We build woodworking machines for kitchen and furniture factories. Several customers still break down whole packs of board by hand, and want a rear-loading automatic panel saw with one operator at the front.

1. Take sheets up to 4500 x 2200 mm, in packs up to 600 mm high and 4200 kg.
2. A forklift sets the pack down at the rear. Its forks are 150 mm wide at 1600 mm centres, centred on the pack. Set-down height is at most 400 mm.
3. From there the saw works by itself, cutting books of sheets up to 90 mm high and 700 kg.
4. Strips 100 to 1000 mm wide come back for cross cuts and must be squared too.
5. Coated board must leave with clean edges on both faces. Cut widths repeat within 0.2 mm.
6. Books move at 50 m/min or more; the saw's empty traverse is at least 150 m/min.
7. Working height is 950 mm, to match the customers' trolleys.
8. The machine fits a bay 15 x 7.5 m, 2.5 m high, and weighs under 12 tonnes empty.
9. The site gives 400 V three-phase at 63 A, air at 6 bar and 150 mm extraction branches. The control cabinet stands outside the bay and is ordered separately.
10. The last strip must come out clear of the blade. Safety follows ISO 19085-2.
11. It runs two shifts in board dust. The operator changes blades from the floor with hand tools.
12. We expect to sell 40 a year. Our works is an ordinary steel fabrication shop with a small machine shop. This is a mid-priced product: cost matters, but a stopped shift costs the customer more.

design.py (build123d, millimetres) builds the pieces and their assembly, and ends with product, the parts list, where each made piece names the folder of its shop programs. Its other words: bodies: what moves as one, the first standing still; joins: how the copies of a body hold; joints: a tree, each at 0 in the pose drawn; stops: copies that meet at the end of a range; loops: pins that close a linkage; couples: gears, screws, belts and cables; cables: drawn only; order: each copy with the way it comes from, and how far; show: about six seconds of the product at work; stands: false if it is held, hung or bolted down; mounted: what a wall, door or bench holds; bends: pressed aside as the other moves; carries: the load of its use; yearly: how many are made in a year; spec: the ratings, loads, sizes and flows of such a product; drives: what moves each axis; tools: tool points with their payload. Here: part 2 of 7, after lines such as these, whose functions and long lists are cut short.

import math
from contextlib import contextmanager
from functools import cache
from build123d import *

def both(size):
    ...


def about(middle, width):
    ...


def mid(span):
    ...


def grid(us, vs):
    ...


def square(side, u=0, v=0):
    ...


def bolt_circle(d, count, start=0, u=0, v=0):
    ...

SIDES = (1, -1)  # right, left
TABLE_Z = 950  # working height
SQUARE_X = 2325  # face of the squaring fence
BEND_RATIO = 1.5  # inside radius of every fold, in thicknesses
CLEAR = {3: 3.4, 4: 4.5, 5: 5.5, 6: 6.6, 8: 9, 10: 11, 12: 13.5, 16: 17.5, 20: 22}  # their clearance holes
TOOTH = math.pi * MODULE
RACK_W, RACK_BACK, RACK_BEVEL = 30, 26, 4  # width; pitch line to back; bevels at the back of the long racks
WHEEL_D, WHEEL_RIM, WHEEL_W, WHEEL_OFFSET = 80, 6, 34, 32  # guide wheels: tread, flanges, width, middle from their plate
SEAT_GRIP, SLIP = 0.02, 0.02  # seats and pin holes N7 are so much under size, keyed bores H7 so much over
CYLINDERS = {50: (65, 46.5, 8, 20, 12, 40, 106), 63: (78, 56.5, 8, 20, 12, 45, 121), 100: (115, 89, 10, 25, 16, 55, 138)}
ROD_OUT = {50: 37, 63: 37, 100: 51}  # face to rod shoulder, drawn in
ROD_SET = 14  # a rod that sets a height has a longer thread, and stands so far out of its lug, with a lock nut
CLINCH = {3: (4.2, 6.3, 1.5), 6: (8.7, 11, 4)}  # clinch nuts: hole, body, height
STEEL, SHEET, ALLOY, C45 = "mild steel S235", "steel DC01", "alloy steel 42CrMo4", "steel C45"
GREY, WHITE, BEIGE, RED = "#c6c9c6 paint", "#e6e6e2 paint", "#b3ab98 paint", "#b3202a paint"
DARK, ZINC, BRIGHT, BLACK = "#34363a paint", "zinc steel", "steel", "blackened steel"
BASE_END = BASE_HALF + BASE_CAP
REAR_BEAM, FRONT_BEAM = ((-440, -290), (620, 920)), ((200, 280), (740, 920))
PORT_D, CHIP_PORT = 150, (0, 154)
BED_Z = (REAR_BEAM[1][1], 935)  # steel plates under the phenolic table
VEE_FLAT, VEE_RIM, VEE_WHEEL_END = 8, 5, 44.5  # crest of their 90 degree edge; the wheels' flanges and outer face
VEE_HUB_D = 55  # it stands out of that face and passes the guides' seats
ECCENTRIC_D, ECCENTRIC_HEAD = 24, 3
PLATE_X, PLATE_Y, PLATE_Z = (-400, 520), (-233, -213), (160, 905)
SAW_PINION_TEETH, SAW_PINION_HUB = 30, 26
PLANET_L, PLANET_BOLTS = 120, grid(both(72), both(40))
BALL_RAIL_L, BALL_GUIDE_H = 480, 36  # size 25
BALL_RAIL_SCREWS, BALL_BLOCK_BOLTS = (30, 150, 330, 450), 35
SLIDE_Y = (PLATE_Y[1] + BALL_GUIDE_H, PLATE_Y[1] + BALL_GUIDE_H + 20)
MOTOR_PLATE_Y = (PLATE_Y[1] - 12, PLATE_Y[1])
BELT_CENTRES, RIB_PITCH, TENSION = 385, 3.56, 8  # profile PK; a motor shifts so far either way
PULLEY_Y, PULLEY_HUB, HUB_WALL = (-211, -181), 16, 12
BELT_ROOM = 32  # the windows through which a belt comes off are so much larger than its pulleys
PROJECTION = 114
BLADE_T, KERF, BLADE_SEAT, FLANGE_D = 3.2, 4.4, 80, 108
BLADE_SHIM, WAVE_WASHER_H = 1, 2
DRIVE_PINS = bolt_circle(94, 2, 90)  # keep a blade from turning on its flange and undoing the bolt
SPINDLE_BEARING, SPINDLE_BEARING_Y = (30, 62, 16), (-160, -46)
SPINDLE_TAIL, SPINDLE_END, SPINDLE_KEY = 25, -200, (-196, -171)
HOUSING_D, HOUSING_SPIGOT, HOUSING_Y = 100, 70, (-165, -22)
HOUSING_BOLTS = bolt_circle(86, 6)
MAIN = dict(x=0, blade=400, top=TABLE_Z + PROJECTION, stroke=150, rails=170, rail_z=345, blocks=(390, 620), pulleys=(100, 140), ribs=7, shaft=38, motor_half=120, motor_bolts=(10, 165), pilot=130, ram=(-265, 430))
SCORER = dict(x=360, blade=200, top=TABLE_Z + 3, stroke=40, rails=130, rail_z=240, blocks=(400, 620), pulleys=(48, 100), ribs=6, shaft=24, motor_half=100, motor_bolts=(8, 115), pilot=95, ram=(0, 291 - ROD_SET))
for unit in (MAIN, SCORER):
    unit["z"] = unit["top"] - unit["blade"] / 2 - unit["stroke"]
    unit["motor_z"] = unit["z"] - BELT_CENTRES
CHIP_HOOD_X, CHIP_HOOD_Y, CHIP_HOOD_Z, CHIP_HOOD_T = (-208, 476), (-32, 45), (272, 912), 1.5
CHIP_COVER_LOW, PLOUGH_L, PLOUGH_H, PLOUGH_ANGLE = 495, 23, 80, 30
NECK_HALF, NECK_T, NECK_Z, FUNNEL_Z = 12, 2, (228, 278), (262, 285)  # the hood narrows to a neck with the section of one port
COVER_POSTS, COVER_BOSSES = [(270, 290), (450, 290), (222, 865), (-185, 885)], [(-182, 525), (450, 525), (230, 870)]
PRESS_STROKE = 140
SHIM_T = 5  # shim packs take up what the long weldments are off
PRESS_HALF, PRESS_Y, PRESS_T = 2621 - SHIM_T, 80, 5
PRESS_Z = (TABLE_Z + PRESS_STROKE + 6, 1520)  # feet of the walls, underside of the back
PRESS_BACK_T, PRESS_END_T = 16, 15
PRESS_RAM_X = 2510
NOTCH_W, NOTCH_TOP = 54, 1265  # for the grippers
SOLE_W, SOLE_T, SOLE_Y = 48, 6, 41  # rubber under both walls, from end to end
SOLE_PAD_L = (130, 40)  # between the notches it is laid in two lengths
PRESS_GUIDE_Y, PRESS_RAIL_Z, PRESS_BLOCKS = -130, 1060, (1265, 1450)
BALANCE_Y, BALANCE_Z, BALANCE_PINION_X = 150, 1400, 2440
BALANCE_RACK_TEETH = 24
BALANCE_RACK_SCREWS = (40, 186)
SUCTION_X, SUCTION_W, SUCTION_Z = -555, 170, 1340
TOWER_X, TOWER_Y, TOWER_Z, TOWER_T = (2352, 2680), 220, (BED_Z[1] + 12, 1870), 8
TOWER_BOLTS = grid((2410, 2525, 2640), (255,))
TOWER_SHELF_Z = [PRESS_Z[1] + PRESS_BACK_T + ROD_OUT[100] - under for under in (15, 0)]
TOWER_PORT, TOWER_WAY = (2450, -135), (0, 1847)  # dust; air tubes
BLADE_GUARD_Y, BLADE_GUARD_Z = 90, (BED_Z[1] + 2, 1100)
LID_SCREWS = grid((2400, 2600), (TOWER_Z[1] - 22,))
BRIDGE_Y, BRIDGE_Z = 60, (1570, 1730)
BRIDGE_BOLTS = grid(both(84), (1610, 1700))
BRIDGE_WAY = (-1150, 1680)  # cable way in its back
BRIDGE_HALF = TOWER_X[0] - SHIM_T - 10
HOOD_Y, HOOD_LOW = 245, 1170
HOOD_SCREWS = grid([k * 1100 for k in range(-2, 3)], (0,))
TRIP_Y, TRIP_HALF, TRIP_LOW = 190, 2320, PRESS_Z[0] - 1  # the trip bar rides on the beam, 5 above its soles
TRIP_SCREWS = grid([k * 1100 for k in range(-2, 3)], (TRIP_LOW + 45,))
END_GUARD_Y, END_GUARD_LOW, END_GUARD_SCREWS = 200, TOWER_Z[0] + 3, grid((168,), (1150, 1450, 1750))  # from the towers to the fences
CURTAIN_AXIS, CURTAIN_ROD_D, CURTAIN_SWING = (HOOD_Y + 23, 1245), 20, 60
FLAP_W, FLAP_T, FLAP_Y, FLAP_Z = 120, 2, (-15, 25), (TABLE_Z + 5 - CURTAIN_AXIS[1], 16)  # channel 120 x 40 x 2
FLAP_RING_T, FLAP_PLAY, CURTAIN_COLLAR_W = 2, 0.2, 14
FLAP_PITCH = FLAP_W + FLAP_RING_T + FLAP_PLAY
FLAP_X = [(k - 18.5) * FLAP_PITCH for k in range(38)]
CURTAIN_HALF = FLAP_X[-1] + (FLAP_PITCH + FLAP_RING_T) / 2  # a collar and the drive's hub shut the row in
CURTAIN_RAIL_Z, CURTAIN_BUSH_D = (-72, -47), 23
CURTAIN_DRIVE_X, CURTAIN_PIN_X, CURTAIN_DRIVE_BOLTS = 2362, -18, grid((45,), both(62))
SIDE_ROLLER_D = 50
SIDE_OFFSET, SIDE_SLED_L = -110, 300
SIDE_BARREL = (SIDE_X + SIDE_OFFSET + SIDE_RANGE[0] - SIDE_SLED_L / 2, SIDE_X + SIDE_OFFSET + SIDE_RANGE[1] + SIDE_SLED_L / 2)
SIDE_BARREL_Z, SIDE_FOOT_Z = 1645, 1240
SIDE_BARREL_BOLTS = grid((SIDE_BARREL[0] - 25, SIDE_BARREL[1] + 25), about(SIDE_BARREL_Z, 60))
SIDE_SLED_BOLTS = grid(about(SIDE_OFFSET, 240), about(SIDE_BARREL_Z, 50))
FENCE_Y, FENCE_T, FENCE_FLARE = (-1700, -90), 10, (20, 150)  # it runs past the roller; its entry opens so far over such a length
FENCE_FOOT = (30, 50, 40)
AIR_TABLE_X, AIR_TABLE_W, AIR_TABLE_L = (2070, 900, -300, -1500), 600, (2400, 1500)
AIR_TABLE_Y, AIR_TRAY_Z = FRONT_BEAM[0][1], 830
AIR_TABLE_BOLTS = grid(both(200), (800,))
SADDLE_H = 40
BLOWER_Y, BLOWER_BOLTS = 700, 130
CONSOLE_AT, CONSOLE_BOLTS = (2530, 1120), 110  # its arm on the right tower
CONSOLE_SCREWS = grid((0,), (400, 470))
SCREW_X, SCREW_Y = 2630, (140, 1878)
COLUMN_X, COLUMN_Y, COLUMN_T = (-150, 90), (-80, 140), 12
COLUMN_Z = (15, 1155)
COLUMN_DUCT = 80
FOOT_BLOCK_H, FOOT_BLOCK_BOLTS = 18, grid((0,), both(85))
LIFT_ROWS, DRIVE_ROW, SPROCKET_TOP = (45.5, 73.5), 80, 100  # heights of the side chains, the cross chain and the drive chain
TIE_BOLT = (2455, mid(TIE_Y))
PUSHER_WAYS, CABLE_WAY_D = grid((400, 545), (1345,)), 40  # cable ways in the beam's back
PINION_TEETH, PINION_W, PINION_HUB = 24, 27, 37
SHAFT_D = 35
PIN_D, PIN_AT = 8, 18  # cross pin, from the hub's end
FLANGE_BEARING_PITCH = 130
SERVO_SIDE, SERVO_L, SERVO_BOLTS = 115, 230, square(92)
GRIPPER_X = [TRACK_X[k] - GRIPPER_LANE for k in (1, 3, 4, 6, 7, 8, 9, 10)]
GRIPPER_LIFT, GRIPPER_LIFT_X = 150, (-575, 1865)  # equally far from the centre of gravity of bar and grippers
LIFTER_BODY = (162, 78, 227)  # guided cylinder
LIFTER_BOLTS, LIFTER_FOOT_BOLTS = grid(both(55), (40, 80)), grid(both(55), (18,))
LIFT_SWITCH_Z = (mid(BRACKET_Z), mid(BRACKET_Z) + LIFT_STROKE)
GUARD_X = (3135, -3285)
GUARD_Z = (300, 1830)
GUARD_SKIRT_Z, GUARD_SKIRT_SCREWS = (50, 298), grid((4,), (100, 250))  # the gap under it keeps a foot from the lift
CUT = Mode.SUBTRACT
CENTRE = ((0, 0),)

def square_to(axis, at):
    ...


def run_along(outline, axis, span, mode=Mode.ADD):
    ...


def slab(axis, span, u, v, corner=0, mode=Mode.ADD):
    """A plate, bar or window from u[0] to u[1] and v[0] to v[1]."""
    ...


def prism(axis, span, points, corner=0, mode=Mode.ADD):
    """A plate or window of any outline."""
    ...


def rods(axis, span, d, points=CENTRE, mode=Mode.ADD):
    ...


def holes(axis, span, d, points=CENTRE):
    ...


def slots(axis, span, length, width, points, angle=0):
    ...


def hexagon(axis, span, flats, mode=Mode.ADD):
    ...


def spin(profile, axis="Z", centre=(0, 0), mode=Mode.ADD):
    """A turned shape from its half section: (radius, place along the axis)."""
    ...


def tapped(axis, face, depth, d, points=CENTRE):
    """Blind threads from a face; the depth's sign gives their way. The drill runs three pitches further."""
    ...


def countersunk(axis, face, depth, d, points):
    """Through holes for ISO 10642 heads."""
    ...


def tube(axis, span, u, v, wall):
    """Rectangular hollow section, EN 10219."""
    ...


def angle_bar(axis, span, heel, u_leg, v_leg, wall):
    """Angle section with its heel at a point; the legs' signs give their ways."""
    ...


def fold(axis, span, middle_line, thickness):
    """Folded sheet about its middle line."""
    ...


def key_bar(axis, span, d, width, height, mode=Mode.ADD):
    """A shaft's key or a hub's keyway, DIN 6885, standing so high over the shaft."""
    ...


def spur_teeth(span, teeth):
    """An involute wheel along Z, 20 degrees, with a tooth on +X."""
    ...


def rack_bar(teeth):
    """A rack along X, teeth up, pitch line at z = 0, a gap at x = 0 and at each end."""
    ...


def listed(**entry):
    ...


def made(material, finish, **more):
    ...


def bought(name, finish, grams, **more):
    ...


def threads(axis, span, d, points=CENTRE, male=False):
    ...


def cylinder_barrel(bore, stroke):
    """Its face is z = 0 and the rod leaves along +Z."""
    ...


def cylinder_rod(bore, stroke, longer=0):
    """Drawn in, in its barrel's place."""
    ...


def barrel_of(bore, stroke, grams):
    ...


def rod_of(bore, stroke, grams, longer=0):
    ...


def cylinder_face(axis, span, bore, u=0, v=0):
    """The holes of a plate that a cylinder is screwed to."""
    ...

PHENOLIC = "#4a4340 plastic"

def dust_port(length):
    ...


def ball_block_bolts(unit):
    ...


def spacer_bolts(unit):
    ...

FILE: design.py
@made("case-hardening steel 16MnCr5", BRIGHT)
def make_carriage_wheel():
    with BuildPart() as wheel:
        guide_wheel(vee_groove(), VEE_RIM, VEE_WHEEL_END, VEE_HUB_D)
    return wheel.part


def vee_groove():
    """It bears on both flanks of the guide, and clears its crest by 1."""
    left, right = ([(WHEEL_D / 2 + up, WHEEL_OFFSET + side * (VEE_FLAT / 2 + up)) for up in (VEE_RIM, -1)] for side in (-1, 1))
    return left + right[::-1]


@bought("eccentric bush 16 x 24 x 19, throw 1, with hexagon 30", BLACK, 45)
def make_eccentric_bush():
    """Turned until its wheel bears on the guide without play. Its bore is drawn in the middle"""
    with BuildPart() as bush:
        rods("Z", (-19, 0), ECCENTRIC_D - SLIP)
        hexagon("Z", (0, ECCENTRIC_HEAD), 30)
        holes("Z", (-19, ECCENTRIC_HEAD), 16 + SLIP)
    return bush.part


BALL_GUIDE = "linear ball guide size 25, rail 480 with two blocks"


def ball_rail_section(span, play, mode):
    half = [(11.5, 0), (11.5, 9), (8, 12), (8, 14), (11.5, 17), (11.5, 22)]
    half = [(y + play, z + play * (z > 20)) for y, z in half]
    prism("X", span, half + [(-y, z) for y, z in half[::-1]], mode=mode)


@bought(BALL_GUIDE, BRIGHT, 1550, threads=threads("Z", (0, 12), 6, grid(BALL_RAIL_SCREWS, (0,))))
def make_ball_rail():
    with BuildPart() as rail:
        ball_rail_section((0, BALL_RAIL_L), 0, Mode.ADD)
        holes("Z", (0, 12), 6, grid(BALL_RAIL_SCREWS, (0,)))
    return rail.part


@bought(BALL_GUIDE, "#3d5a45 steel", 510, threads=threads("Z", (BALL_GUIDE_H, BALL_GUIDE_H - 9), 6, square(BALL_BLOCK_BOLTS)))
def make_ball_block():
    with BuildPart() as block:
        slab("X", both(42), both(24), (5.5, BALL_GUIDE_H))
        ball_rail_section(both(42), 0.05, CUT)
        holes("Z", (BALL_GUIDE_H - 9, BALL_GUIDE_H), 6, square(BALL_BLOCK_BOLTS))
    return block.part


def slide_foot(unit):
    return unit["motor_z"] - unit["motor_half"]


def blade_slide(unit):
    """Slots for the motor's spacers let the belt be tensioned."""
    half, neck = unit["rails"] + 25, FLANGE_D / 2
    right = [(half, slide_foot(unit)), (half, unit["blocks"][1] + 45), (neck, unit["z"] + neck)]
    prism("Y", SLIDE_Y, right + mirrored(-1, right[::-1]), corner=6)
    holes("Y", SLIDE_Y, HOUSING_SPIGOT, [(0, unit["z"])])
    holes("Y", SLIDE_Y, unit["pulleys"][1] + BELT_ROOM, [(0, unit["motor_z"])])
    holes("Y", SLIDE_Y, CLEAR[6], ball_block_bolts(unit))
    slots("Y", SLIDE_Y, 14 + 2 * TENSION, 14, spacer_bolts(unit), 90)
    for x, z in HOUSING_BOLTS:
        countersunk("Y", SLIDE_Y[0], 20, 6, [(z, unit["z"] + x)])


@made(STEEL, WHITE)
def make_main_slide():
    with BuildPart() as plate:
        blade_slide(MAIN)
    return plate.part


@made(STEEL, WHITE)
def make_main_slide_lug():
    x, z = MAIN["ram"][0], MAIN["ram"][1] + ROD_OUT[63]
    with BuildPart() as lug:
        slab("X", (x - 20, -MAIN["rails"] - 25), SLIDE_Y, (z, z + 35))
        tapped("Z", z, 20, 12, [(x, mid(SLIDE_Y))])
    return lug.part


@made(STEEL, WHITE)
def make_scorer_slide():
    with BuildPart() as plate:
        blade_slide(SCORER)
        tapped("Z", slide_foot(SCORER), 20, 12, [(0, mid(SLIDE_Y))])
    return plate.part


@made(STEEL, WHITE)
def make_motor_spacer():
    span = (MOTOR_PLATE_Y[1], SLIDE_Y[0])
    with BuildPart() as spacer:
        slab("Z", both(90), both(10), span)
        holes("Y", span, CLEAR[10], grid((0,), both(70)))
    return spacer.part


def motor_plate(unit):
    screw, circle = unit["motor_bolts"]
    slab("Y", MOTOR_PLATE_Y, both(unit["motor_half"]), both(unit["motor_half"]), corner=10)
    holes("Y", MOTOR_PLATE_Y, unit["pilot"] + 0.5)
    countersunk("Y", MOTOR_PLATE_Y[1], MOTOR_PLATE_Y[0] - MOTOR_PLATE_Y[1], screw, bolt_circle(circle, 4))
    holes("Y", MOTOR_PLATE_Y, 10, [(x, z - unit["motor_z"]) for x, z in spacer_bolts(unit)])


@made(STEEL, WHITE)
def make_main_motor_plate():
    with BuildPart() as plate:
        motor_plate(MAIN)
    return plate.part


@made(STEEL, WHITE)
def make_scorer_motor_plate():
    with BuildPart() as plate:
        motor_plate(SCORER)
    return plate.part


def motor_case(unit, d, length):
    """A finned motor with a B14 face at z = 0."""
    screw, circle = unit["motor_bolts"]
    spin([(0, 3), (unit["pilot"] / 2, 3), (unit["pilot"] / 2, 0), (circle / 2 + 15, 0), (circle / 2 + 15, -20), (d / 2 - 14, -25), (d / 2 - 14, 90 - length), (d / 2, 90 - length), (d / 2, 15 - length), (d / 2 - 15, -length), (0, -length)])
    with BuildSketch(Plane.XY.offset(90 - length)) as fins, PolarLocations(d / 2 - 9, 20):
        Rectangle(16, 5)
    run_along(fins, "Z", (90 - length, -30))
    slab("Z", (-length - 35, -length), both(50), both(50), corner=8)  # terminal box
    holes("Z", (-60, 3), unit["shaft"] + 0.1)
    holes("Z", (120 - length, -50), d / 2)
    holes("Z", (-16, 0), screw, bolt_circle(circle, 4))


def motor_rotor(unit, d, length):
    rods("Z", (121 - length, -51), d / 2 - 1)
    rods("Z", (-51, 60), unit["shaft"])
    key_bar("Z", (14, 56), unit["shaft"], motor_key(unit)[0] - SLIP, motor_key(unit)[1])


def motor_key(unit):
    return (10 if unit["shaft"] > 30 else 8, 3)


MAIN_MOTOR, SCORER_MOTOR = "saw motor 400 V 11 kW, 2900 rpm, shaft 38 x 60", "saw motor 400 V 1.5 kW, 2860 rpm, shaft 24 x 60"


@bought(MAIN_MOTOR, "#3f5468 paint", 46000, threads=threads("Z", (0, -16), 10, bolt_circle(MAIN["motor_bolts"][1], 4)))
def make_main_motor():
    with BuildPart() as case:
        motor_case(MAIN, 250, 420)
    return case.part


@bought(MAIN_MOTOR, BRIGHT, 19000)
def make_main_rotor():
    with BuildPart() as rotor:
        motor_rotor(MAIN, 250, 420)
    return rotor.part


@bought(SCORER_MOTOR, "#3f5468 paint", 10500, threads=threads("Z", (0, -16), 8, bolt_circle(SCORER["motor_bolts"][1], 4)))
def make_scorer_motor():
    with BuildPart() as case:
        motor_case(SCORER, 176, 260)
    return case.part


@bought(SCORER_MOTOR, BRIGHT, 3500)
def make_scorer_rotor():
    with BuildPart() as rotor:
        motor_rotor(SCORER, 176, 260)
    return rotor.part


def ribbed_rim(d, ribs):
    """The outside of a pulley for a PK belt."""
    line, first = [(d / 2, PULLEY_Y[0])], mid(PULLEY_Y) - (ribs - 1) * RIB_PITCH / 2
    for k in range(ribs):
        y, mouth = first + k * RIB_PITCH, 0.5 + 3 * math.tan(math.radians(20))
        line += [(d / 2, y - mouth), (d / 2 - 3, y - 0.5), (d / 2 - 3, y + 0.5), (d / 2, y + mouth)]
    return line + [(d / 2, PULLEY_Y[1])]


def motor_pulley(unit):
    bore, hub, end = (unit["shaft"] + SLIP) / 2, unit["shaft"] / 2 + HUB_WALL, PULLEY_Y[1] + PULLEY_HUB
    spin([(bore, PULLEY_Y[0]), *ribbed_rim(unit["pulleys"][1], unit["ribs"]), (hub, PULLEY_Y[1]), (hub, end), (bore, end)])
    key_bar("Z", (PULLEY_Y[0], end), unit["shaft"], motor_key(unit)[0], 3.3, CUT)
    holes("Y", (0, hub), 6, [(0, end - PULLEY_HUB / 2)])


def spindle_pulley(unit):
    """Its hub clamps the rear bearing."""
    bore, hub, washer = (SPINDLE_TAIL + SLIP) / 2, SPINDLE_BEARING_Y[0], SPINDLE_END - 1
    spin([(16.5, PULLEY_Y[0]), *ribbed_rim(unit["pulleys"][0], unit["ribs"]), (19, PULLEY_Y[1]), (19, hub), (bore, hub), (bore, washer), (16.5, washer)])
    key_bar("Z", (PULLEY_Y[0], hub), SPINDLE_TAIL, 8, 3.3, CUT)


@made(C45, BLACK)
def make_main_motor_pulley():
    with BuildPart() as pulley:
        motor_pulley(MAIN)
    return pulley.part


@made(C45, BLACK)
def make_scorer_motor_pulley():
    with BuildPart() as pulley:
        motor_pulley(SCORER)
    return pulley.part


@made(C45, BLACK)
def make_main_pulley():
    with BuildPart() as pulley:
        spindle_pulley(MAIN)
    return pulley.part


@made(C45, BLACK)
def make_scorer_pulley():
    with BuildPart() as pulley:
        spindle_pulley(SCORER)
    return pulley.part


def ribbed_belt(unit):
    """Drawn on the pulleys' rims, without its ribs"""
    span = about(mid(PULLEY_Y), unit["ribs"] * RIB_PITCH)
    for grow, mode in ((4, Mode.ADD), (0.02, CUT)):
        small, large = (d / 2 + grow for d in unit["pulleys"])
        lean = math.asin((large - small) / BELT_CENTRES)
        touch = [(r * math.cos(lean), z + r * math.sin(lean)) for r, z in ((large, -BELT_CENTRES), (small, 0))]
        with BuildSketch(square_to("Y", span[0])) as outline:
            with BuildLine():
                Line(*touch)
                Line(*mirrored(-1, touch))
                ThreePointArc(touch[1], (0, small), *mirrored(-1, touch[1:]))
                ThreePointArc(touch[0], (0, -BELT_CENTRES - large), *mirrored(-1, touch[:1]))
            make_face()
        run_along(outline, "Y", span, mode)


@bought("ribbed belt 7 PK 1150", "black rubber", 150, material="rubber CR")
def make_main_belt():
    with BuildPart() as belt:
        ribbed_belt(MAIN)
    return belt.part


@bought("ribbed belt 6 PK 1005", "black rubber", 110, material="rubber CR")
def make_scorer_belt():
    with BuildPart() as belt:
        ribbed_belt(SCORER)
    return belt.part


@made(C45, BLACK)
def make_spindle_housing():
    """The front bearing is pressed in; the rear one floats on a wave washer, which draws the front one against its shoulder."""
    (rear, front), spigot = HOUSING_Y, HOUSING_SPIGOT / 2 - 0.02
    seat, loose = (SPINDLE_BEARING[1] - SEAT_GRIP) / 2, (SPINDLE_BEARING[1] + SLIP) / 2
    inner = (SPINDLE_BEARING_Y[0] + SPINDLE_BEARING[2] + WAVE_WASHER_H, SPINDLE_BEARING_Y[1])
    outside = [(spigot - 0.5, rear), (spigot, rear + 0.5), (spigot, SLIDE_Y[1]), (HOUSING_D / 2, SLIDE_Y[1]), (HOUSING_D / 2, front - 1), (HOUSING_D / 2 - 1, front)]
    inside = [(seat + 0.5, front), (seat, front - 0.5), (seat, inner[1]), (seat - 3, inner[1]), (seat - 3, inner[0]), (loose, inner[0]), (loose, rear + 0.5), (loose + 0.5, rear)]
    with BuildPart() as housing:
        spin(outside + inside)
        tapped("Z", SLIDE_Y[1], 12, 6, HOUSING_BOLTS)
    return housing.part


@bought("wave spring washer 52 x 61 for bearing 6206, 3.5 free, 300 N at 2", BLACK, 4, material="spring steel")
def make_wave_washer():
    """Drawn as a plain ring of its fitted height"""
    with BuildPart() as washer:
        rods("Z", (0, WAVE_WASHER_H), SPINDLE_BEARING[1] - 1)
        holes("Z", (0, WAVE_WASHER_H), 52)
    return washer.part


@made(ALLOY, BRIGHT)
def make_spindle():
    """The blade sits on its nose, against a flange that also shields the front bearing."""
    tail, journal, flange, seat = SPINDLE_TAIL / 2, SPINDLE_BEARING[0] / 2, FLANGE_D / 2, BLADE_SEAT / 2 - 0.02
    step_y, shoulder, back = SPINDLE_BEARING_Y[0] + 1, SPINDLE_BEARING_Y[1] + SPINDLE_BEARING[2], HOUSING_Y[1] + 2
    shank = [(0, SPINDLE_END), (tail - 0.5, SPINDLE_END), (tail, SPINDLE_END + 0.5), (tail, step_y), (journal - 0.5, step_y), (journal, step_y + 0.5), (journal, shoulder)]
    nose = [(19, shoulder), (19, back), (flange - 1, back), (flange, back + 1), (flange, -BLADE_T / 2 - BLADE_SHIM), (seat, -BLADE_T / 2 - BLADE_SHIM), (seat, 3.5), (seat - 0.5, 4), (0, 4)]
    with BuildPart() as spindle:
        spin(shank + nose)
        tapped("Z", 4, -30, 16)
        tapped("Z", SPINDLE_END, 20, 10)
        holes("Z", (back, 0), 6 - SEAT_GRIP, DRIVE_PINS)
        slots("X", (tail - 4, tail + 1), SPINDLE_KEY[1] - SPINDLE_KEY[0], 8, [(0, mid(SPINDLE_KEY))], 90)
    return spindle.part


@bought("parallel key DIN 6885 A 8x7x25", BRIGHT, 10)
def make_spindle_key():
    with BuildPart() as key:
        slab("X", (SPINDLE_TAIL / 2 - 4, SPINDLE_TAIL / 2 + 3), both(3.99), about(mid(SPINDLE_KEY), 24.9), corner=3.98)
    return key.part


@listed(bought="ISO2338 6x24", finish=BRIGHT)
def make_drive_pin():
    with BuildPart() as pin:
        rods("Z", (0, 24), 6)
    return pin.part


@made(C45, BRIGHT)
def make_bearing_spacer():
    span = (SPINDLE_BEARING_Y[0] + SPINDLE_BEARING[2], SPINDLE_BEARING_Y[1])
    with BuildPart() as spacer:
        rods("Z", span, 38)
        holes("Z", span, SPINDLE_BEARING[0] + 0.06)
    return spacer.part


def ball_track(play, mode):
    """The balls count to the outer ring, and run in the inner ring's groove."""
    bore, outside, width = SPINDLE_BEARING
    with Locations((0, 0, width / 2)):
        Torus((bore + outside) / 4, 0.3 * width + play, mode=mode)


@bought("ball bearing 6206-2RS C3", BRIGHT, 70)
def make_spindle_inner_ring():
    with BuildPart() as ring:
        bearing_ring(*SPINDLE_BEARING, inner=True)
        ball_track(0.05, CUT)
    return ring.part


@bought("ball bearing 6206-2RS C3", BRIGHT, 130)
def make_spindle_outer_ring():
    with BuildPart() as ring:
        bearing_ring(*SPINDLE_BEARING, inner=False)
        ball_track(0, Mode.ADD)
    return ring.part


@made(ALLOY, BLACK)
def make_end_washer():
    with BuildPart() as washer:
        rods("Z", (0, 8), 32)
        countersunk("Z", 0, 8, 10, CENTRE)
    return washer.part


@bought("hardened washer DIN 6340 M10", BLACK, 16)
def make_slot_washer():
    with BuildPart() as washer:
        rods("Z", (0, 4), 28)
        holes("Z", (0, 4), 10.5)
    return washer.part


@bought("wedge-lock washer pair M16", ZINC, 7)
def make_blade_washer():
    with BuildPart() as washer:
        rods("Z", (0, 3.4), 25.4)
        holes("Z", (0, 3.4), 17)
    return washer.part


@made(ALLOY, BRIGHT)
def make_blade_flange():
    """A pin spanner in its two holes holds the spindle."""
    face, rim, recess = BLADE_T / 2, FLANGE_D / 2, BLADE_SEAT / 2 + 0.1
    with BuildPart() as flange:
        spin([(recess, face), (rim, face), (rim, 16), (rim - 2, 18), (CLEAR[16] / 2, 18), (CLEAR[16] / 2, 5), (recess, 5)])
        holes("Z", (0, 18), 6.5, DRIVE_PINS)
    return flange.part


@bought("blade shim rings 80 x 108, set of 1 mm in steps of 0.05", BRIGHT, 32)
def make_blade_shim():
    """Brings the two blades into one line."""
    span = (-BLADE_T / 2 - BLADE_SHIM, -BLADE_T / 2)
    with BuildPart() as shim:
        rods("Z", span, FLANGE_D)
        holes("Z", span, BLADE_SEAT + 0.1)
        holes("Z", span, 6.5, DRIVE_PINS)
    return shim.part


def saw_blade(d, teeth, turns):
    """Its teeth face the way it turns, and are drawn square"""
    tooth = [(d / 2 - 3, -0.45 * turns), (d / 2, 0.05 * turns), (d / 2 - 12, 0)][::turns]
    line = [(r * math.cos(2 * math.pi * (k + f) / teeth), r * math.sin(2 * math.pi * (k + f) / teeth)) for k in range(teeth) for r, f in tooth]
    prism("Z", both(KERF / 2), line)
    for side in SIDES:
        holes("Z", about(side * KERF / 2, KERF - BLADE_T), d - 28)
    holes("Z", both(KERF), BLADE_SEAT)
    holes("Z", both(KERF), 6.5, DRIVE_PINS)


@bought("carbide saw blade 400 x 4.4 x 80, 72 teeth", "chrome", 3100)
def make_main_blade():
    with BuildPart() as blade:
        saw_blade(MAIN["blade"], 72, 1)
    return blade.part


@bought("conical carbide scoring blade 200 x 4.4-5.4 x 80, 36 teeth", "chrome", 700)
def make_scorer_blade():
    with BuildPart() as blade:
        saw_blade(SCORER["blade"], 36, -1)
    return blade.part


@barrel_of(63, MAIN["stroke"], 2300)
def make_main_cylinder():
    with BuildPart() as barrel:
        cylinder_barrel(63, MAIN["stroke"])
    return barrel.part


@rod_of(63, MAIN["stroke"], 800)
def make_main_rod():
    with BuildPart() as rod:
        cylinder_rod(63, MAIN["stroke"])
    return rod.part


@barrel_of(63, SCORER["stroke"], 1700)
def make_scorer_cylinder():
    with BuildPart() as barrel:
        cylinder_barrel(63, SCORER["stroke"])
    return barrel.part


@rod_of(63, SCORER["stroke"], 550, ROD_SET)
def make_scorer_rod():
    """Turning it sets the depth of the score, and with that its width."""
    with BuildPart() as rod:
        cylinder_rod(63, SCORER["stroke"], ROD_SET)
    return rod.part


PLANET = "planetary reducer 5:1, size 115"


@bought(PLANET, "#9a9c98 paint", 4200, threads=threads("Z", (PLANET_L, PLANET_L - 18), 8, SERVO_BOLTS))
def make_carriage_reducer():
    half = both(SERVO_SIDE / 2)
    with BuildPart() as case:
        slab("Z", (0, 12), both(85), half, corner=10)
        rods("Z", (12, PLANET_L - 20), 96)
        slab("Z", (PLANET_L - 20, PLANET_L), half, half, corner=8)
        holes("Z", (0, 39.9), 25.1)
        holes("Z", (39.9, PLANET_L - 5.9), 36.1)
        holes("Z", (PLANET_L - 6, PLANET_L), 32)
        holes("Z", (0, 12), CLEAR[8], PLANET_BOLTS)
        holes("Z", (PLANET_L - 18, PLANET_L), 8, SERVO_BOLTS)
    return case.part


@bought(PLANET, BRIGHT, 520)
def make_carriage_reducer_output():
    end = REAR_BEAM[0][1] + 2 - PLATE_Y[1]
    with BuildPart() as shaft:
        rods("Z", (end, 40), 25)
        rods("Z", (40, 50), 36)
        key_bar("Z", (end + 3, end + 48), 25, 8 - SLIP, 3)
    return shaft.part


@bought(PLANET, BRIGHT, 400)
def make_carriage_reducer_input():
    with BuildPart() as quill:
        reducer_input((50.2, PLANET_L - 6))
    return quill.part


@made(ALLOY, BLACK)
def make_carriage_pinion():
    length = SAW_PINION_HUB + PINION_W
    with BuildPart() as pinion:
        spin([(0, 0), (24, 0), (25, 1), (25, SAW_PINION_HUB), (0, SAW_PINION_HUB)])
        spur_teeth((SAW_PINION_HUB, length), SAW_PINION_TEETH)
        holes("Z", (0, length), 25 + SLIP)
        key_bar("Z", (0, length), 25, 8, 3.3, CUT)
        holes("Y", (0, 25), 6, [(0, SAW_PINION_HUB / 2)])
    return pinion.part


@made(STEEL, WHITE)
def make_cover_post():
    with BuildPart() as post:
        rods("Y", (PLATE_Y[1], CHIP_HOOD_Y[0]), 20)
        tapped("Y", PLATE_Y[1], 16, 8)
    return post.part


@made(STEEL, WHITE)
def make_cover_boss():
    with BuildPart() as boss:
        rods("Y", (CHIP_HOOD_Y[0] + CHIP_HOOD_T, CHIP_HOOD_Y[1]), 16)
        tapped("Y", CHIP_HOOD_Y[1], -14, 6)
    return boss.part


@made(SHEET, WHITE)
def make_chip_hood():
    """With its front and cover it closes round both blades, from under the bed down to the channel."""
    half = CHIP_HOOD_T / 2
    left, right, back, front = CHIP_HOOD_X[0] + half, CHIP_HOOD_X[1] - half, CHIP_HOOD_Y[0] + half, CHIP_HOOD_Y[1]
    with BuildPart() as hood:
        fold("Z", CHIP_HOOD_Z, [(left, front), (left, back), (right, back), (right, front)], CHIP_HOOD_T)
        for unit in (MAIN, SCORER):
            slots("Y", about(back, 4), 400 + FLANGE_D + 4, FLANGE_D + 4, [(unit["x"], unit["z"] + 200)], 90)
    return hood.part


def funnel_side(inset, wall, top):
    side = math.copysign(1, wall)
    y, neck = wall - side * CHIP_HOOD_T / 2, side * (NECK_HALF - CHIP_HOOD_T / 2)
    fold("X", (CHIP_HOOD_X[0] + inset, CHIP_HOOD_X[1] - inset), [(y, top), (y, top - 40), (neck, FUNNEL_Z[1]), (neck, FUNNEL_Z[0])], CHIP_HOOD_T)


@made(SHEET, WHITE)
def make_chip_hood_front():
    with BuildPart() as front:
        funnel_side(CHIP_HOOD_T, CHIP_HOOD_Y[1], CHIP_COVER_LOW + 10)
    return front.part


@made(SHEET, WHITE)
def make_chip_funnel():
    with BuildPart() as funnel:
        funnel_side((1 + BEND_RATIO) * CHIP_HOOD_T + 0.25, CHIP_HOOD_Y[0] + CHIP_HOOD_T, FUNNEL_Z[1] + 140)
    return funnel.part


@made(STEEL, WHITE)
def make_chip_neck():
    """The channel's lips slide on these two bars."""
    with BuildPart() as bar:
        slab("X", (CHIP_HOOD_X[0] + CHIP_HOOD_T, CHIP_HOOD_X[1] - CHIP_HOOD_T), both(NECK_T / 2), NECK_Z)
    return bar.part


@made(STEEL, WHITE)
def make_lip_plough():
    """Stands aslant on the hood's end, and leads a lip on to its bar of the neck."""
    slope = math.tan(math.radians(PLOUGH_ANGLE))
    with BuildPart() as plough:
        prism("Z", both(PLOUGH_H / 2), [(0, 0), (PLOUGH_L, 0), (PLOUGH_L + NECK_T / slope, NECK_T), (-NECK_T * slope, NECK_T)])
    return plough.part


@made(SHEET, WHITE)
def make_chip_cover():
    """Comes off after three star knobs; the lowered blades then draw straight off their spindles."""
    y = (CHIP_HOOD_Y[1], CHIP_HOOD_Y[1] + CHIP_HOOD_T)
    with BuildPart() as cover:
        slab("Y", y, CHIP_HOOD_X, (CHIP_COVER_LOW, CHIP_HOOD_Z[1]), corner=3)
        holes("Y", y, CLEAR[6], COVER_BOSSES)
    return cover.part


# ---- Pressure beam ----
def press_wall(side):
    wall, foot = side * (PRESS_Y - PRESS_T / 2), PRESS_Z[0] + PRESS_T / 2
    fold("X", both(PRESS_HALF), [(wall, PRESS_Z[1]), (wall, foot), (side * 15, foot)], PRESS_T)


@made(STEEL, GREY)
def make_press_rear_wall():
    with BuildPart() as wall:
        press_wall(-1)
        for x in GRIPPER_X:
            slab("Y", both(PRESS_Y), about(x, NOTCH_W), (TABLE_Z, NOTCH_TOP), corner=8, mode=CUT)
        slab("Y", both(PRESS_Y), about(SUCTION_X, SUCTION_W - 20), (SUCTION_Z + 10, PRESS_Z[1] - 20), corner=8, mode=CUT)
    return wall.part


@made(STEEL, GREY)
def make_press_front_wall():
    with BuildPart() as wall:
        press_wall(1)
    return wall.part


@made(STEEL, GREY)
def make_press_back():
    z = (PRESS_Z[1], PRESS_Z[1] + PRESS_BACK_T)
    with BuildPart() as back:
        slab("X", both(PRESS_HALF), both(PRESS_Y), z)
        holes("Z", z, CYLINDERS[100][4], grid(both(PRESS_RAM_X), (0,)))
    return back.part


def press_block_bolts():
    return [p for z in PRESS_BLOCKS for p in square(BALL_BLOCK_BOLTS, PRESS_GUIDE_Y, z)]


def balance_seat(x):
    holes("X", x, SHAFT_D + 5, [(BALANCE_Y, BALANCE_Z)])
    holes("X", x, 12, grid((BALANCE_Y,), about(BALANCE_Z, FLANGE_BEARING_PITCH)))


@made(STEEL, GREY)
def make_press_end_plate():
    x = both(PRESS_END_T / 2)
    with BuildPart() as plate:
        slab("X", x, (PRESS_GUIDE_Y - 35, BALANCE_Y + 48), (1220, PRESS_Z[1] + PRESS_BACK_T), corner=8)
        holes("X", x, CLEAR[6], press_block_bolts())
        balance_seat(x)
    return plate.part


@made(STEEL, GREY)
def make_balance_hanger():
    x = (-PRESS_END_T, 0)
    with BuildPart() as hanger:
        slab("X", x, (PRESS_Y, BALANCE_Y + 50), about(BALANCE_Z, 170))
        balance_seat(x)
    return hanger.part


@made(C45, BRIGHT)
def make_balance_shaft():
    with BuildPart() as shaft:
        cross_shaft(PRESS_HALF + 10, BALANCE_PINION_X + PIN_AT)
    return shaft.part


@made(C45, BLACK)
def make_balance_rack():
    with BuildPart() as rack:
        rack_bar(BALANCE_RACK_TEETH)
        tapped("Z", -RACK_BACK, 14, 8, grid(BALANCE_RACK_SCREWS, (0,)))
    return rack.part


def rubber_sole(length):
    slab("Z", (-SOLE_T, 0), both(length / 2), both(SOLE_W / 2), corner=2)


def sole_pads():
    """The middles of the long and the short pads that fill the rear wall's foot, from notch to notch and up to the fence."""
    edges, middles = [-SQUARE_X, *(x for lane in GRIPPER_X for x in about(lane, NOTCH_W)), SQUARE_X], ([], [])
    for start, end in zip(edges[::2], edges[1::2]):
        long, rest = divmod(end - start, SOLE_PAD_L[0])
        kinds = [0] * int(long) + [1] * int(rest // SOLE_PAD_L[1])
        gap = rest % SOLE_PAD_L[1] / len(kinds)
        for kind in kinds:
            middles[kind].append(start + (gap + SOLE_PAD_L[kind]) / 2)
            start += gap + SOLE_PAD_L[kind]
    return middles


@made("rubber NBR", "black rubber")
def make_sole_pad():
    with BuildPart() as pad:
        rubber_sole(SOLE_PAD_L[0])
    return pad.part


@made("rubber NBR", "black rubber")
def make_short_sole_pad():
    with BuildPart() as pad:
        rubber_sole(SOLE_PAD_L[1])
    return pad.part


@made("rubber NBR", "black rubber")
def make_front_sole():
    with BuildPart() as sole:
        rubber_sole(2 * SQUARE_X)
    return sole.part


@made(STEEL, ZINC)
def make_guide_shim():
    """A pack of sheets, made up at fitting so that the beam runs free; drawn as one"""
    with BuildPart() as shim:
        slab("X", both(SHIM_T / 2), about(PRESS_GUIDE_Y, 56), (PRESS_BLOCKS[0] - 42, PRESS_BLOCKS[1] + 42), corner=3)
        holes("X", both(SHIM_T / 2), CLEAR[6], press_block_bolts())
    return shim.part


@made(STEEL, WHITE)
def make_suction_box():
    half, back = SUCTION_W / 2 - 1.5, -PRESS_Y - SUCTION_W + 1.5
    with BuildPart() as box:
        fold("Z", (SUCTION_Z, PRESS_Z[1]), [(-half, -PRESS_Y), (-half, back), (half, back), (half, -PRESS_Y)], 3)
    return box.part


def suction_plate():
    slab("Z", (0, 3), both(SUCTION_W / 2), both(SUCTION_W / 2), corner=7)


@made(STEEL, WHITE)
def make_suction_floor():
    with BuildPart() as plate:
        suction_plate()
    return plate.part


@made(STEEL, WHITE)
def make_suction_roof():
    with BuildPart() as plate:
        suction_plate()
        holes("Z", (0, 3), PORT_D - 10)
    return plate.part


@made(STEEL, WHITE)
def make_dust_port():
    """The hall's duct, which is left out, goes on here."""
    with BuildPart() as port:
        dust_port(300)
    return port.part


def balance_rack_z():
    """A gap stands at the pinion."""
    return BALANCE_Z - 19 * TOOTH


def balance_rack_screws():
    return grid((BALANCE_PINION_X + PINION_HUB + PINION_W / 2,), [balance_rack_z() + z for z in BALANCE_RACK_SCREWS])


def tower_rail_screws():
    return grid((PRESS_GUIDE_Y,), [PRESS_RAIL_Z + z for z in BALL_RAIL_SCREWS])


@made(STEEL, GREY)
def make_tower():
    """Both legs have the same holes, so that it serves on either side."""
    web, leg = TOWER_X[1] - TOWER_T / 2, TOWER_Y - TOWER_T / 2
    with BuildPart() as tower:
        fold("Z", TOWER_Z, [(TOWER_X[0], -leg), (web, -leg), (web, leg), (TOWER_X[0], leg)], TOWER_T)
        slab("X", about(web, 20), both(14), (TOWER_Z[0] - 20, TABLE_Z + PROJECTION + 20), corner=8, mode=CUT)  # way for the blade
        holes("X", about(web, 20), CLEAR[6], tower_rail_screws() + mirrored(-1, tower_rail_screws()))
        holes("X", about(web, 20), 20, [TOWER_WAY])
        holes("Y", both(TOWER_Y), CLEAR[8], balance_rack_screws())
        holes("Y", both(TOWER_Y), 6, LID_SCREWS)
        holes("Y", both(TOWER_Y), 8, square(CONSOLE_BOLTS, *CONSOLE_AT))
        holes("Y", both(TOWER_Y), 8, [(CURTAIN_DRIVE_X + x, CURTAIN_AXIS[1] + z) for x, z in CURTAIN_DRIVE_BOLTS])
        holes("X", about(web, 20), 6, END_GUARD_SCREWS + mirrored(-1, END_GUARD_SCREWS))
    return tower.part


@made(STEEL, GREY)
def make_tower_foot():
    z = (BED_Z[1], TOWER_Z[0])
    with BuildPart() as foot:
        slab("Z", z, (TOWER_X[0], TOWER_X[1] + 15), (-65, 25), corner=5)
        holes("Z", z, 14, [(x, 0) for x, _ in TOWER_BOLTS])  # wide, so that the tower can be set
    return foot.part


@bought("hardened washer DIN 6340 M8", BLACK, 11)
def make_foot_washer():
    with BuildPart() as washer:
        rods("Z", (0, 4), 23)
        holes("Z", (0, 4), 8.4)
    return washer.part


@made(STEEL, GREY)
def make_blade_guard():
    """Covers the slot where a raised blade reaches out beyond a tower."""
    y, (low, top) = BLADE_GUARD_Y - 1.5, BLADE_GUARD_Z
    with BuildPart() as guard:
        fold("X", (TOWER_X[1], BASE_END - 3), [(-y, low), (-y, top - 1.5), (y, top - 1.5), (y, low)], 3)
    return guard.part


@made(STEEL, GREY)
def make_blade_guard_end():
    with BuildPart() as end:
        slab("X", (BASE_END - 3, BASE_END), both(BLADE_GUARD_Y), BLADE_GUARD_Z, corner=7)
    return end.part

@made(STEEL, GREY)
def make_tower_shelf():
    z, web, leg = about(0, TOWER_SHELF_Z[1] - TOWER_SHELF_Z[0]), TOWER_X[1] - TOWER_T, TOWER_Y - TOWER_T
    with BuildPart() as shelf:
        prism("Z", z, [(TOWER_X[0] + TOWER_T, -leg), (web - 15, -leg), (web, 15 - leg), (web, leg - 15), (web - 15, leg), (TOWER_X[0] + TOWER_T, leg)])
        cylinder_face("Z", z, 100, PRESS_RAM_X)
        holes("Z", z, 110, [TOWER_PORT])
    return shelf.part


@made(STEEL, GREY)
def make_tower_face():
    x = (TOWER_X[0], TOWER_X[0] + TOWER_T)
    with BuildPart() as face:
        slab("X", x, both(TOWER_Y - TOWER_T), (TOWER_SHELF_Z[0], TOWER_Z[1]))
        holes("X", x, 8, BRIDGE_BOLTS)
    return face.part


def tower_lid():
    y, z = TOWER_Y + 1.5, TOWER_Z[1] + 6.5
    fold("X", TOWER_X, [(-y, z - 45), (-y, z), (y, z), (y, z - 45)], 3)
    holes("Y", both(y + 2), CLEAR[6], LID_SCREWS)


@made(STEEL, GREY)
def make_left_tower_lid():
    with BuildPart() as lid:
        tower_lid()
    return lid.part


@made(STEEL, GREY)
def make_right_tower_lid():
    with BuildPart() as lid:
        tower_lid()
        holes("Z", about(TOWER_Z[1], 20), PORT_D - 16, [TOWER_PORT])
    return lid.part


@barrel_of(100, PRESS_STROKE, 5200)
def make_press_cylinder():
    with BuildPart() as barrel:
        cylinder_barrel(100, PRESS_STROKE)
    return barrel.part


@rod_of(100, PRESS_STROKE, 1600)
def make_press_rod():
    with BuildPart() as rod:
        cylinder_rod(100, PRESS_STROKE)
    return rod.part


@made(STEEL, "#a9aba6 paint")
def make_bridge():
    with BuildPart() as bridge:
        tube("X", both(BRIDGE_HALF), both(BRIDGE_Y), BRIDGE_Z, 6)
        holes("Z", about(BRIDGE_Z[1], 14), 6, HOOD_SCREWS)
        holes("Y", about(-BRIDGE_Y, 14), 6, SIDE_BARREL_BOLTS)
        holes("Y", about(-BRIDGE_Y, 14), CABLE_WAY_D, [BRIDGE_WAY])
    return bridge.part


def bridge_end(thickness):
    slab("X", both(thickness / 2), both(102), BRIDGE_Z, corner=6)
    holes("X", both(thickness / 2), CLEAR[8], BRIDGE_BOLTS)


@made(STEEL, GREY)
def make_bridge_flange():
    with BuildPart() as flange:
        bridge_end(10)
    return flange.part


@made(STEEL, ZINC)
def make_bridge_shim():
    """A pack of sheets, made up at fitting; drawn as one"""
    with BuildPart() as shim:
        bridge_end(SHIM_T)
    return shim.part


@made(STEEL, WHITE)
def make_hood():
    top, front = BRIDGE_Z[1] + 1.5, HOOD_Y - 1.5
    with BuildPart() as hood:
        fold("X", both(TOWER_X[0] - 2), [(-BRIDGE_Y - 10, top), (front, top), (front, HOOD_LOW)], 3)
        holes("Z", about(top, 4), CLEAR[6], HOOD_SCREWS)
    return hood.part


@made(STEEL, WHITE)
def make_curtain_beam():
    """Stiffens the hood's edge, where the shut curtain bears."""
    with BuildPart() as beam:
        tube("X", both(TOWER_X[0] - 12), (HOOD_Y - 43, HOOD_Y - 3), (HOOD_LOW + 5, HOOD_LOW + 85), 3)
    return beam.part


@made("aluminium 6061-T6", RED)
def make_finger_curtain():
    """One flap of the row, about the middle of its face. It hangs to the table or lies on the book, and swings only outward: its ribs bear on the rail behind it."""
    depth = FLAP_Y[1] - FLAP_Y[0]
    with BuildPart() as flap:
        slab("Z", FLAP_Z, both(FLAP_W / 2), (0, depth))
        slab("Z", FLAP_Z, both(FLAP_W / 2 - FLAP_T), (FLAP_T, depth), mode=CUT)
        holes("X", both(FLAP_W), CURTAIN_ROD_D + 0.5, [(FLAP_Y[1], 0)])
    return flap.part


@bought("support ring DIN 988 20 x 28 x 2", ZINC, 5)
def make_flap_ring():
    with BuildPart() as ring:
        rods("X", both(FLAP_RING_T / 2), 28)
        holes("X", both(FLAP_RING_T / 2), CURTAIN_ROD_D + 0.1)
    return ring.part


@bought("shaft collar DIN 705 A 20", ZINC, 53, threads=threads("Z", (CURTAIN_ROD_D / 2 + 6, CURTAIN_ROD_D / 2), 6))
def make_curtain_collar():
    with BuildPart() as collar:
        rods("X", both(CURTAIN_COLLAR_W / 2), CURTAIN_ROD_D + 12)
        holes("X", both(CURTAIN_COLLAR_W / 2), CURTAIN_ROD_D + 0.04)
        holes("Z", (0, CURTAIN_ROD_D), 6)
    return collar.part


@made(STEEL, WHITE)
def make_curtain_ear():
    back = HOOD_Y - CURTAIN_AXIS[0]
    with BuildPart() as ear:
        prism("X", both(5), [(back, -42), (back + 6, -42), (0, -17), (0, 17), (back, 17)])
        rods("X", both(5), 34)
        holes("X", both(5), CURTAIN_BUSH_D - SEAT_GRIP)
    return ear.part


@bought("wrapped plain bearing 20 x 23 x 10, PTFE-lined", "bronze", 8)
def make_curtain_bush():
    with BuildPart() as bush:
        rods("X", both(5), CURTAIN_BUSH_D + SEAT_GRIP)
        holes("X", both(5), CURTAIN_ROD_D + 0.06)
    return bush.part


@made(C45, BRIGHT)
def make_curtain_rod():
    """Bright bar h9."""
    with BuildPart() as rod:
        rods("X", (-CURTAIN_HALF - CURTAIN_COLLAR_W - 3, CURTAIN_DRIVE_X - 4), CURTAIN_ROD_D)
        holes("Z", both(CURTAIN_ROD_D), 6 - SEAT_GRIP, [(CURTAIN_DRIVE_X + CURTAIN_PIN_X, 0)])
    return rod.part


@made(STEEL, GREY)
def make_curtain_rail():
    """Lifts all flaps when the rod turns. Shut, it lies on the hood and takes a push on them."""
    with BuildPart() as rail:
        slab("X", both(FLAP_X[-1] + FLAP_PITCH / 2), (HOOD_Y - CURTAIN_AXIS[0], FLAP_Y[0]), CURTAIN_RAIL_Z)
    return rail.part


@made(STEEL, GREY)
def make_curtain_lever():
    back, low = FLAP_Y[0], CURTAIN_RAIL_Z[0]
    with BuildPart() as lever:
        prism("X", both(6), [(back, low), (0, low), (16, -20), (16, 7), (6, 17), (-6, 17), (back, 8)])
        holes("X", both(6), CURTAIN_ROD_D + 0.25)
        holes("Z", (0, 17), 6)
    return lever.part


CURTAIN_DRIVE = "rotary air cylinder 40, 24 N m at 6 bar, with a two-channel safety switch at its shut end"


@bought(CURTAIN_DRIVE, "aluminium", 2300)
def make_curtain_drive():
    half = CURTAIN_AXIS[0] - TOWER_Y
    with BuildPart() as case:
        slab("X", (0, 90), both(half), both(half), corner=6)
        slab("Y", (-half, 8 - half), (15, 75), both(75), corner=6)
        holes("X", (0, 60), 36.1)
        holes("Y", (-half, 8 - half), CLEAR[8], CURTAIN_DRIVE_BOLTS)
    return case.part


@bought(CURTAIN_DRIVE, BRIGHT, 650)
def make_curtain_drive_hub():
    face = CURTAIN_HALF - CURTAIN_DRIVE_X
    with BuildPart() as hub:
        rods("X", (face, 59.9), 36)
        holes("X", (face, -2), CURTAIN_ROD_D + 0.04)
        holes("Z", both(18), 6 - SEAT_GRIP, [(CURTAIN_PIN_X, 0)])
    return hub.part


@listed(bought="ISO2338 6x35", finish=BRIGHT)
def make_curtain_pin():
    with BuildPart() as pin:
        rods("Z", (0, 35), 6)
    return pin.part


@made(STEEL, GREY)
def make_trip_carrier():
    shelf, face = TRIP_LOW + 18, TRIP_Y - 1.5
    with BuildPart() as carrier:
        fold("X", both(TRIP_HALF), [(PRESS_Y, shelf), (face, shelf), (face, TRIP_LOW + 62)], 3)
        holes("Y", about(face, 4), CLINCH[6][0], TRIP_SCREWS)
    return carrier.part


@bought("safety trip bar 4640, two contacts 24 V", "#d9b013 plastic", 3600)
def make_trip_bar():
    """Meets an arm before the soles can close on the hand."""
    with BuildPart() as bar:
        slab("X", both(TRIP_HALF), (0, 4), (TRIP_LOW, TRIP_LOW + 55))
        slab("X", both(TRIP_HALF), (4, 40), (TRIP_LOW, TRIP_LOW + 33), corner=8)
        holes("Y", (0, 4), CLEAR[6], TRIP_SCREWS)
    return bar.part


def end_guard(side, low):
    """Shuts the gap between a tower and the fence."""
    inner, outer = side * (TOWER_X[1] + 1), GUARD_X[side < 0] - side * 22
    fold("Z", (low, GUARD_Z[1]), [(inner, END_GUARD_Y - 50), (inner, END_GUARD_Y), (outer, END_GUARD_Y), (outer, END_GUARD_Y - 50)], 2)
    holes("X", about(inner, 4), CLEAR[6], END_GUARD_SCREWS)


@made(SHEET, "#b9bdbd paint")
def make_right_end_guard():
    with BuildPart() as guard:
        end_guard(1, END_GUARD_LOW)
    return guard.part


@made(SHEET, "#b9bdbd paint")
def make_left_end_guard():
    """Reaches down beside the base too."""
    with BuildPart() as guard:
        end_guard(-1, GUARD_SKIRT_Z[0])
        slab("Y", about(END_GUARD_Y, 120), (-BASE_END - 35, 0), (0, END_GUARD_LOW), corner=5, mode=CUT)
    return guard.part


# ---- Side aligner and squaring fence ----
SIDE_CYLINDER = "rodless air cylinder 40 x 1130 with heavy-duty guide, 6 bar, with end switches"


def side_barrel_section(span, play, mode):
    half = [(0, 22), (-18, 22), (-24, 33), (-50, 33)]
    half = [(y - BRIDGE_Y - play * (y < -40), z + play) for y, z in half]
    prism("X", span, [(y, SIDE_BARREL_Z + z) for y, z in half] + [(y, SIDE_BARREL_Z - z) for y, z in half[::-1]], mode=mode)


@bought(SIDE_CYLINDER, "#2a2b2d paint", 8500)
def make_side_cylinder():
    with BuildPart() as barrel:
        side_barrel_section(SIDE_BARREL, 0, Mode.ADD)
        for end in ((SIDE_BARREL[0] - 50, SIDE_BARREL[0]), (SIDE_BARREL[1], SIDE_BARREL[1] + 50)):
            slab("X", end, (-BRIDGE_Y - 50, -BRIDGE_Y), about(SIDE_BARREL_Z, 90))
        holes("Y", (-BRIDGE_Y - 50, -BRIDGE_Y), CLEAR[6], SIDE_BARREL_BOLTS)
    return barrel.part


@bought(SIDE_CYLINDER, "aluminium", 2100, threads=threads("Y", (-BRIDGE_Y - 65, -BRIDGE_Y - 52), 8, SIDE_SLED_BOLTS))
def make_side_sled():
    span = about(SIDE_OFFSET, SIDE_SLED_L)
    with BuildPart() as sled:
        slab("X", span, (-BRIDGE_Y - 65, -BRIDGE_Y - 8), about(SIDE_BARREL_Z, 90))
        side_barrel_section(span, 0.05, CUT)
        holes("Y", (-BRIDGE_Y - 65, -BRIDGE_Y - 52), 8, SIDE_SLED_BOLTS)
    return sled.part


def side_lifter_bolts():
    return [(x, SIDE_FOOT_Z + z) for x, z in LIFTER_BOLTS]


@made(STEEL, "#8a6f6c paint")
def make_side_hanger():
    y, half = (-BRIDGE_Y - 77, -BRIDGE_Y - 65), LIFTER_BODY[0] / 2
    left, top = SIDE_OFFSET - SIDE_SLED_L / 2, SIDE_BARREL_Z + 45
    with BuildPart() as hanger:
        prism("Y", y, [(-half, SIDE_FOOT_Z + 15), (half, SIDE_FOOT_Z + 15), (half, top), (left, top), (left, top - 110), (-half, top - 230)], corner=8)
        holes("Y", y, CLEAR[8], SIDE_SLED_BOLTS)
        holes("Y", y, CLEAR[10], side_lifter_bolts())
    return hanger.part


@made(STEEL, GREY)
def make_side_roller_plate():
    with BuildPart() as plate:
        slab("Z", (-15, 0), both(72), (-28, 35), corner=6)
        holes("Z", (-15, 0), CLEAR[10], LIFTER_FOOT_BOLTS)
        holes("Z", (-15, 0), 12)
    return plate.part


@bought("guide roller 50 x 120 on ball bearings, with stud M12", "black plastic", 600, threads=threads("Z", (-14, 0), 12, male=True))
def make_side_roller():
    """Lowered, it ends 1 above the table, and its plate clears the highest book. Stud and shell are drawn as one piece that doesn't turn"""
    with BuildPart() as roller:
        rods("Z", (-14, 0), 12)
        rods("Z", (0, 4), 26)
        rods("Z", (4, SIDE_FOOT_Z - 15 - GRIPPER_LIFT - TABLE_Z - 1), SIDE_ROLLER_D)
    return roller.part


@made(STEEL, GREY)
def make_rear_fence():
    x, (start, end), (flare, length) = SQUARE_X + FENCE_T / 2, FENCE_Y, FENCE_FLARE
    with BuildPart() as fence:
        fold("Z", (TABLE_Z + 1, TABLE_Z + 100), [(x + flare, start), (x, start + length), (x, end)], FENCE_T)
    return fence.part


@made(STEEL, GREY)
def make_fence_foot():
    width, length, height = FENCE_FOOT
    with BuildPart() as foot:
        slab("Y", both(length / 2), both(width / 2), (0, height))
        holes("Z", (0, height), CLEAR[6])
    return foot.part


def front_fence_screws():
    return [(AIR_TABLE_X[0] + x, y) for x, y in air_top_screws(AIR_TABLE_L[0]) if x > 0]


@made(STEEL, GREY)
def make_front_fence():
    with BuildPart() as fence:
        angle_bar("Y", (AIR_TABLE_Y + 15, AIR_TABLE_Y + AIR_TABLE_L[0]), (SQUARE_X, TABLE_Z), 45, 100, 6)
        holes("Z", (TABLE_Z, TABLE_Z + 6), CLEAR[6], front_fence_screws())
    return fence.part


# ---- Air tables and console ----
def air_top_screws(length):
    count = round(length / 600)
    return grid(both(AIR_TABLE_W / 2 - 15), [AIR_TABLE_Y + 75 + k * (length - 150) / count for k in range(count + 1)])


def air_tray(length):
    """The plenum under a top."""
    half, wall, top, low = AIR_TABLE_W / 2, AIR_TABLE_W / 2 - 42, BED_Z[1] - 1.5, AIR_TRAY_Z + 1.5
    fold("Y", (AIR_TABLE_Y + 6, AIR_TABLE_Y + length - 6), [(-half, top), (-wall, top), (-wall, low), (wall, low), (wall, top), (half, top)], 3)
    holes("Z", about(top, 4), CLINCH[6][0], air_top_screws(length))
    holes("Z", about(low, 4), 80, [(0, BLOWER_Y)])
    holes("Z", about(low, 4), CLINCH[6][0], square(BLOWER_BOLTS, 0, BLOWER_Y))


def air_top(length):
    z = (BED_Z[1], TABLE_Z)
    slab("Z", z, both(AIR_TABLE_W / 2), (AIR_TABLE_Y + 2, AIR_TABLE_Y + length), corner=10)
    holes("Z", z, 4, grid([100 * k for k in range(-2, 3)], [AIR_TABLE_Y + 150 * k for k in range(1, length // 150)]))
    countersunk("Z", TABLE_Z, z[0] - z[1], 6, air_top_screws(length))


@made(STEEL, WHITE)
def make_long_air_tray():
    with BuildPart() as tray:
        air_tray(AIR_TABLE_L[0])
    return tray.part


@made(STEEL, WHITE)
def make_air_tray():
    with BuildPart() as tray:
        air_tray(AIR_TABLE_L[1])
    return tray.part


@made("phenolic laminate", PHENOLIC)
def make_long_air_top():
    with BuildPart() as top:
        air_top(AIR_TABLE_L[0])
    return top.part


@made("phenolic laminate", PHENOLIC)
def make_air_top():
    with BuildPart() as top:
        air_top(AIR_TABLE_L[1])
    return top.part


@made(STEEL, WHITE)
def make_air_tray_end():
    with BuildPart() as end:
        slab("Y", (0, 6), both(AIR_TABLE_W / 2), (785, BED_Z[1]), corner=4)
        holes("Y", (0, 6), CLEAR[8], AIR_TABLE_BOLTS)
    return end.part


@made(STEEL, WHITE)
def make_air_table_leg():
    with BuildPart() as leg:
        tube("Z", (10, AIR_TRAY_Z - SADDLE_H), both(60), both(40), 4)
    return leg.part


@made(STEEL, WHITE)
def make_air_table_saddle():
    """Takes the tray's two walls to the leg."""
    with BuildPart() as saddle:
        tube("X", both(AIR_TABLE_W / 2 - 40), both(50), (AIR_TRAY_Z - SADDLE_H, AIR_TRAY_Z), 4)
    return saddle.part


@bought("radial blower 400 V 0.55 kW", "#77797a paint", 9000)
def make_blower():
    with BuildPart() as blower:
        slab("Z", (-6, 0), both(80), both(80), corner=8)
        rods("Z", (-120, -6), 90)
        spin([(0, -50), (120, -50), (150, -30), (150, 30), (120, 50), (65, 50), (65, 210), (50, 230), (0, 230)], "Y", (-105, -220))
        rods("Z", (-220, -120), 90)
        holes("Z", (-110, 0), 80)
        holes("Z", (-6, 0), CLEAR[6], square(BLOWER_BOLTS))
    return blower.part


@made(STEEL, GREY)
def make_console_flange():
    with BuildPart() as flange:
        slab("Y", (0, 10), both(72), both(72), corner=8)
        holes("Y", (0, 10), CLEAR[8], square(CONSOLE_BOLTS))
        holes("Y", (0, 10), 30)  # cable way
    return flange.part


@made(STEEL, GREY)
def make_console_arm():
    with BuildPart() as arm:
        tube("Y", (10, 520), both(35), both(35), 4)
        holes("Z", (0, 35), CLEAR[10], CONSOLE_SCREWS)
        holes("Z", (-35, 0), 18, CONSOLE_SCREWS)  # for the screws' heads to pass
    return arm.part


@bought("operator's panel PC 19 inch, 24 V, with stop button", "#5c6166 paint", 14000, threads=threads("Z", (0, 20), 10, grid((0,), both(35))))
def make_console():
    with BuildPart() as console:
        slab("Z", (0, 70), both(45), both(55), corner=10)
        slab("Y", both(70), both(250), (70, 520), corner=25)
        slab("Y", (66, 70), (-220, 150), (170, 480), corner=5, mode=CUT)  # screen
        rods("Y", (70, 76), 22, grid((200,), (260, 310, 360)))
        rods("Y", (70, 100), 40, [(200, 450)])  # stop button
        holes("Z", (0, 20), 10, grid((0,), both(35)))
    return console.part


# ---- Lift ----
def column_inside():
    return (COLUMN_X[0] + COLUMN_T, COLUMN_X[1] - COLUMN_T)


@made(STEEL, GREY)
def make_column_foot():
    with BuildPart() as foot:
        slab("Z", (0, COLUMN_Z[0]), (-200, 200), (-350, 190), corner=10)
        holes("Z", (0, COLUMN_Z[0]), CLEAR[16], grid((-170, 170), (-200, 165)))  # floor anchors
        holes("Z", (0, COLUMN_Z[0]), 8, FOOT_BLOCK_BOLTS)
        holes("Z", (0, COLUMN_Z[0]), 10, [(TIE_BOLT[0] - SCREW_X, TIE_BOLT[1] - SCREW_Y[0])])
    return foot.part


@made(STEEL, GREY)
def make_column_cheek():
    with BuildPart() as cheek:
        slab("X", (0, COLUMN_T), COLUMN_Y, COLUMN_Z)
        for way in ((COLUMN_Y[0] - 10, -48), (48, 112)):  # for the two strands of the cross chain
            slab("X", (0, COLUMN_T), way, about(LIFT_ROWS[1], 38), corner=6, mode=CUT)
        holes("X", (0, COLUMN_T), 12, [(0, LIFT_ROWS[1])])
    return cheek.part


@made(STEEL, BEIGE)
def make_column_web():
    with BuildPart() as web:
        slab("Y", both(COLUMN_T / 2), column_inside(), COLUMN_Z)
        for way in ((-95, -45), (45, COLUMN_X[1])):  # for the two strands of a side chain or the drive chain
            slab("Y", both(COLUMN_T / 2), way, (28, SPROCKET_TOP + 6), corner=6, mode=CUT)
        holes("Y", both(COLUMN_T / 2), 12, grid((0,), LIFT_SWITCH_Z))
    return web.part


@made(STEEL, GREY)
def make_column_duct():
    with BuildPart() as duct:
        tube("Z", COLUMN_Z, both(COLUMN_DUCT / 2), both(COLUMN_DUCT / 2), 5)
    return duct.part
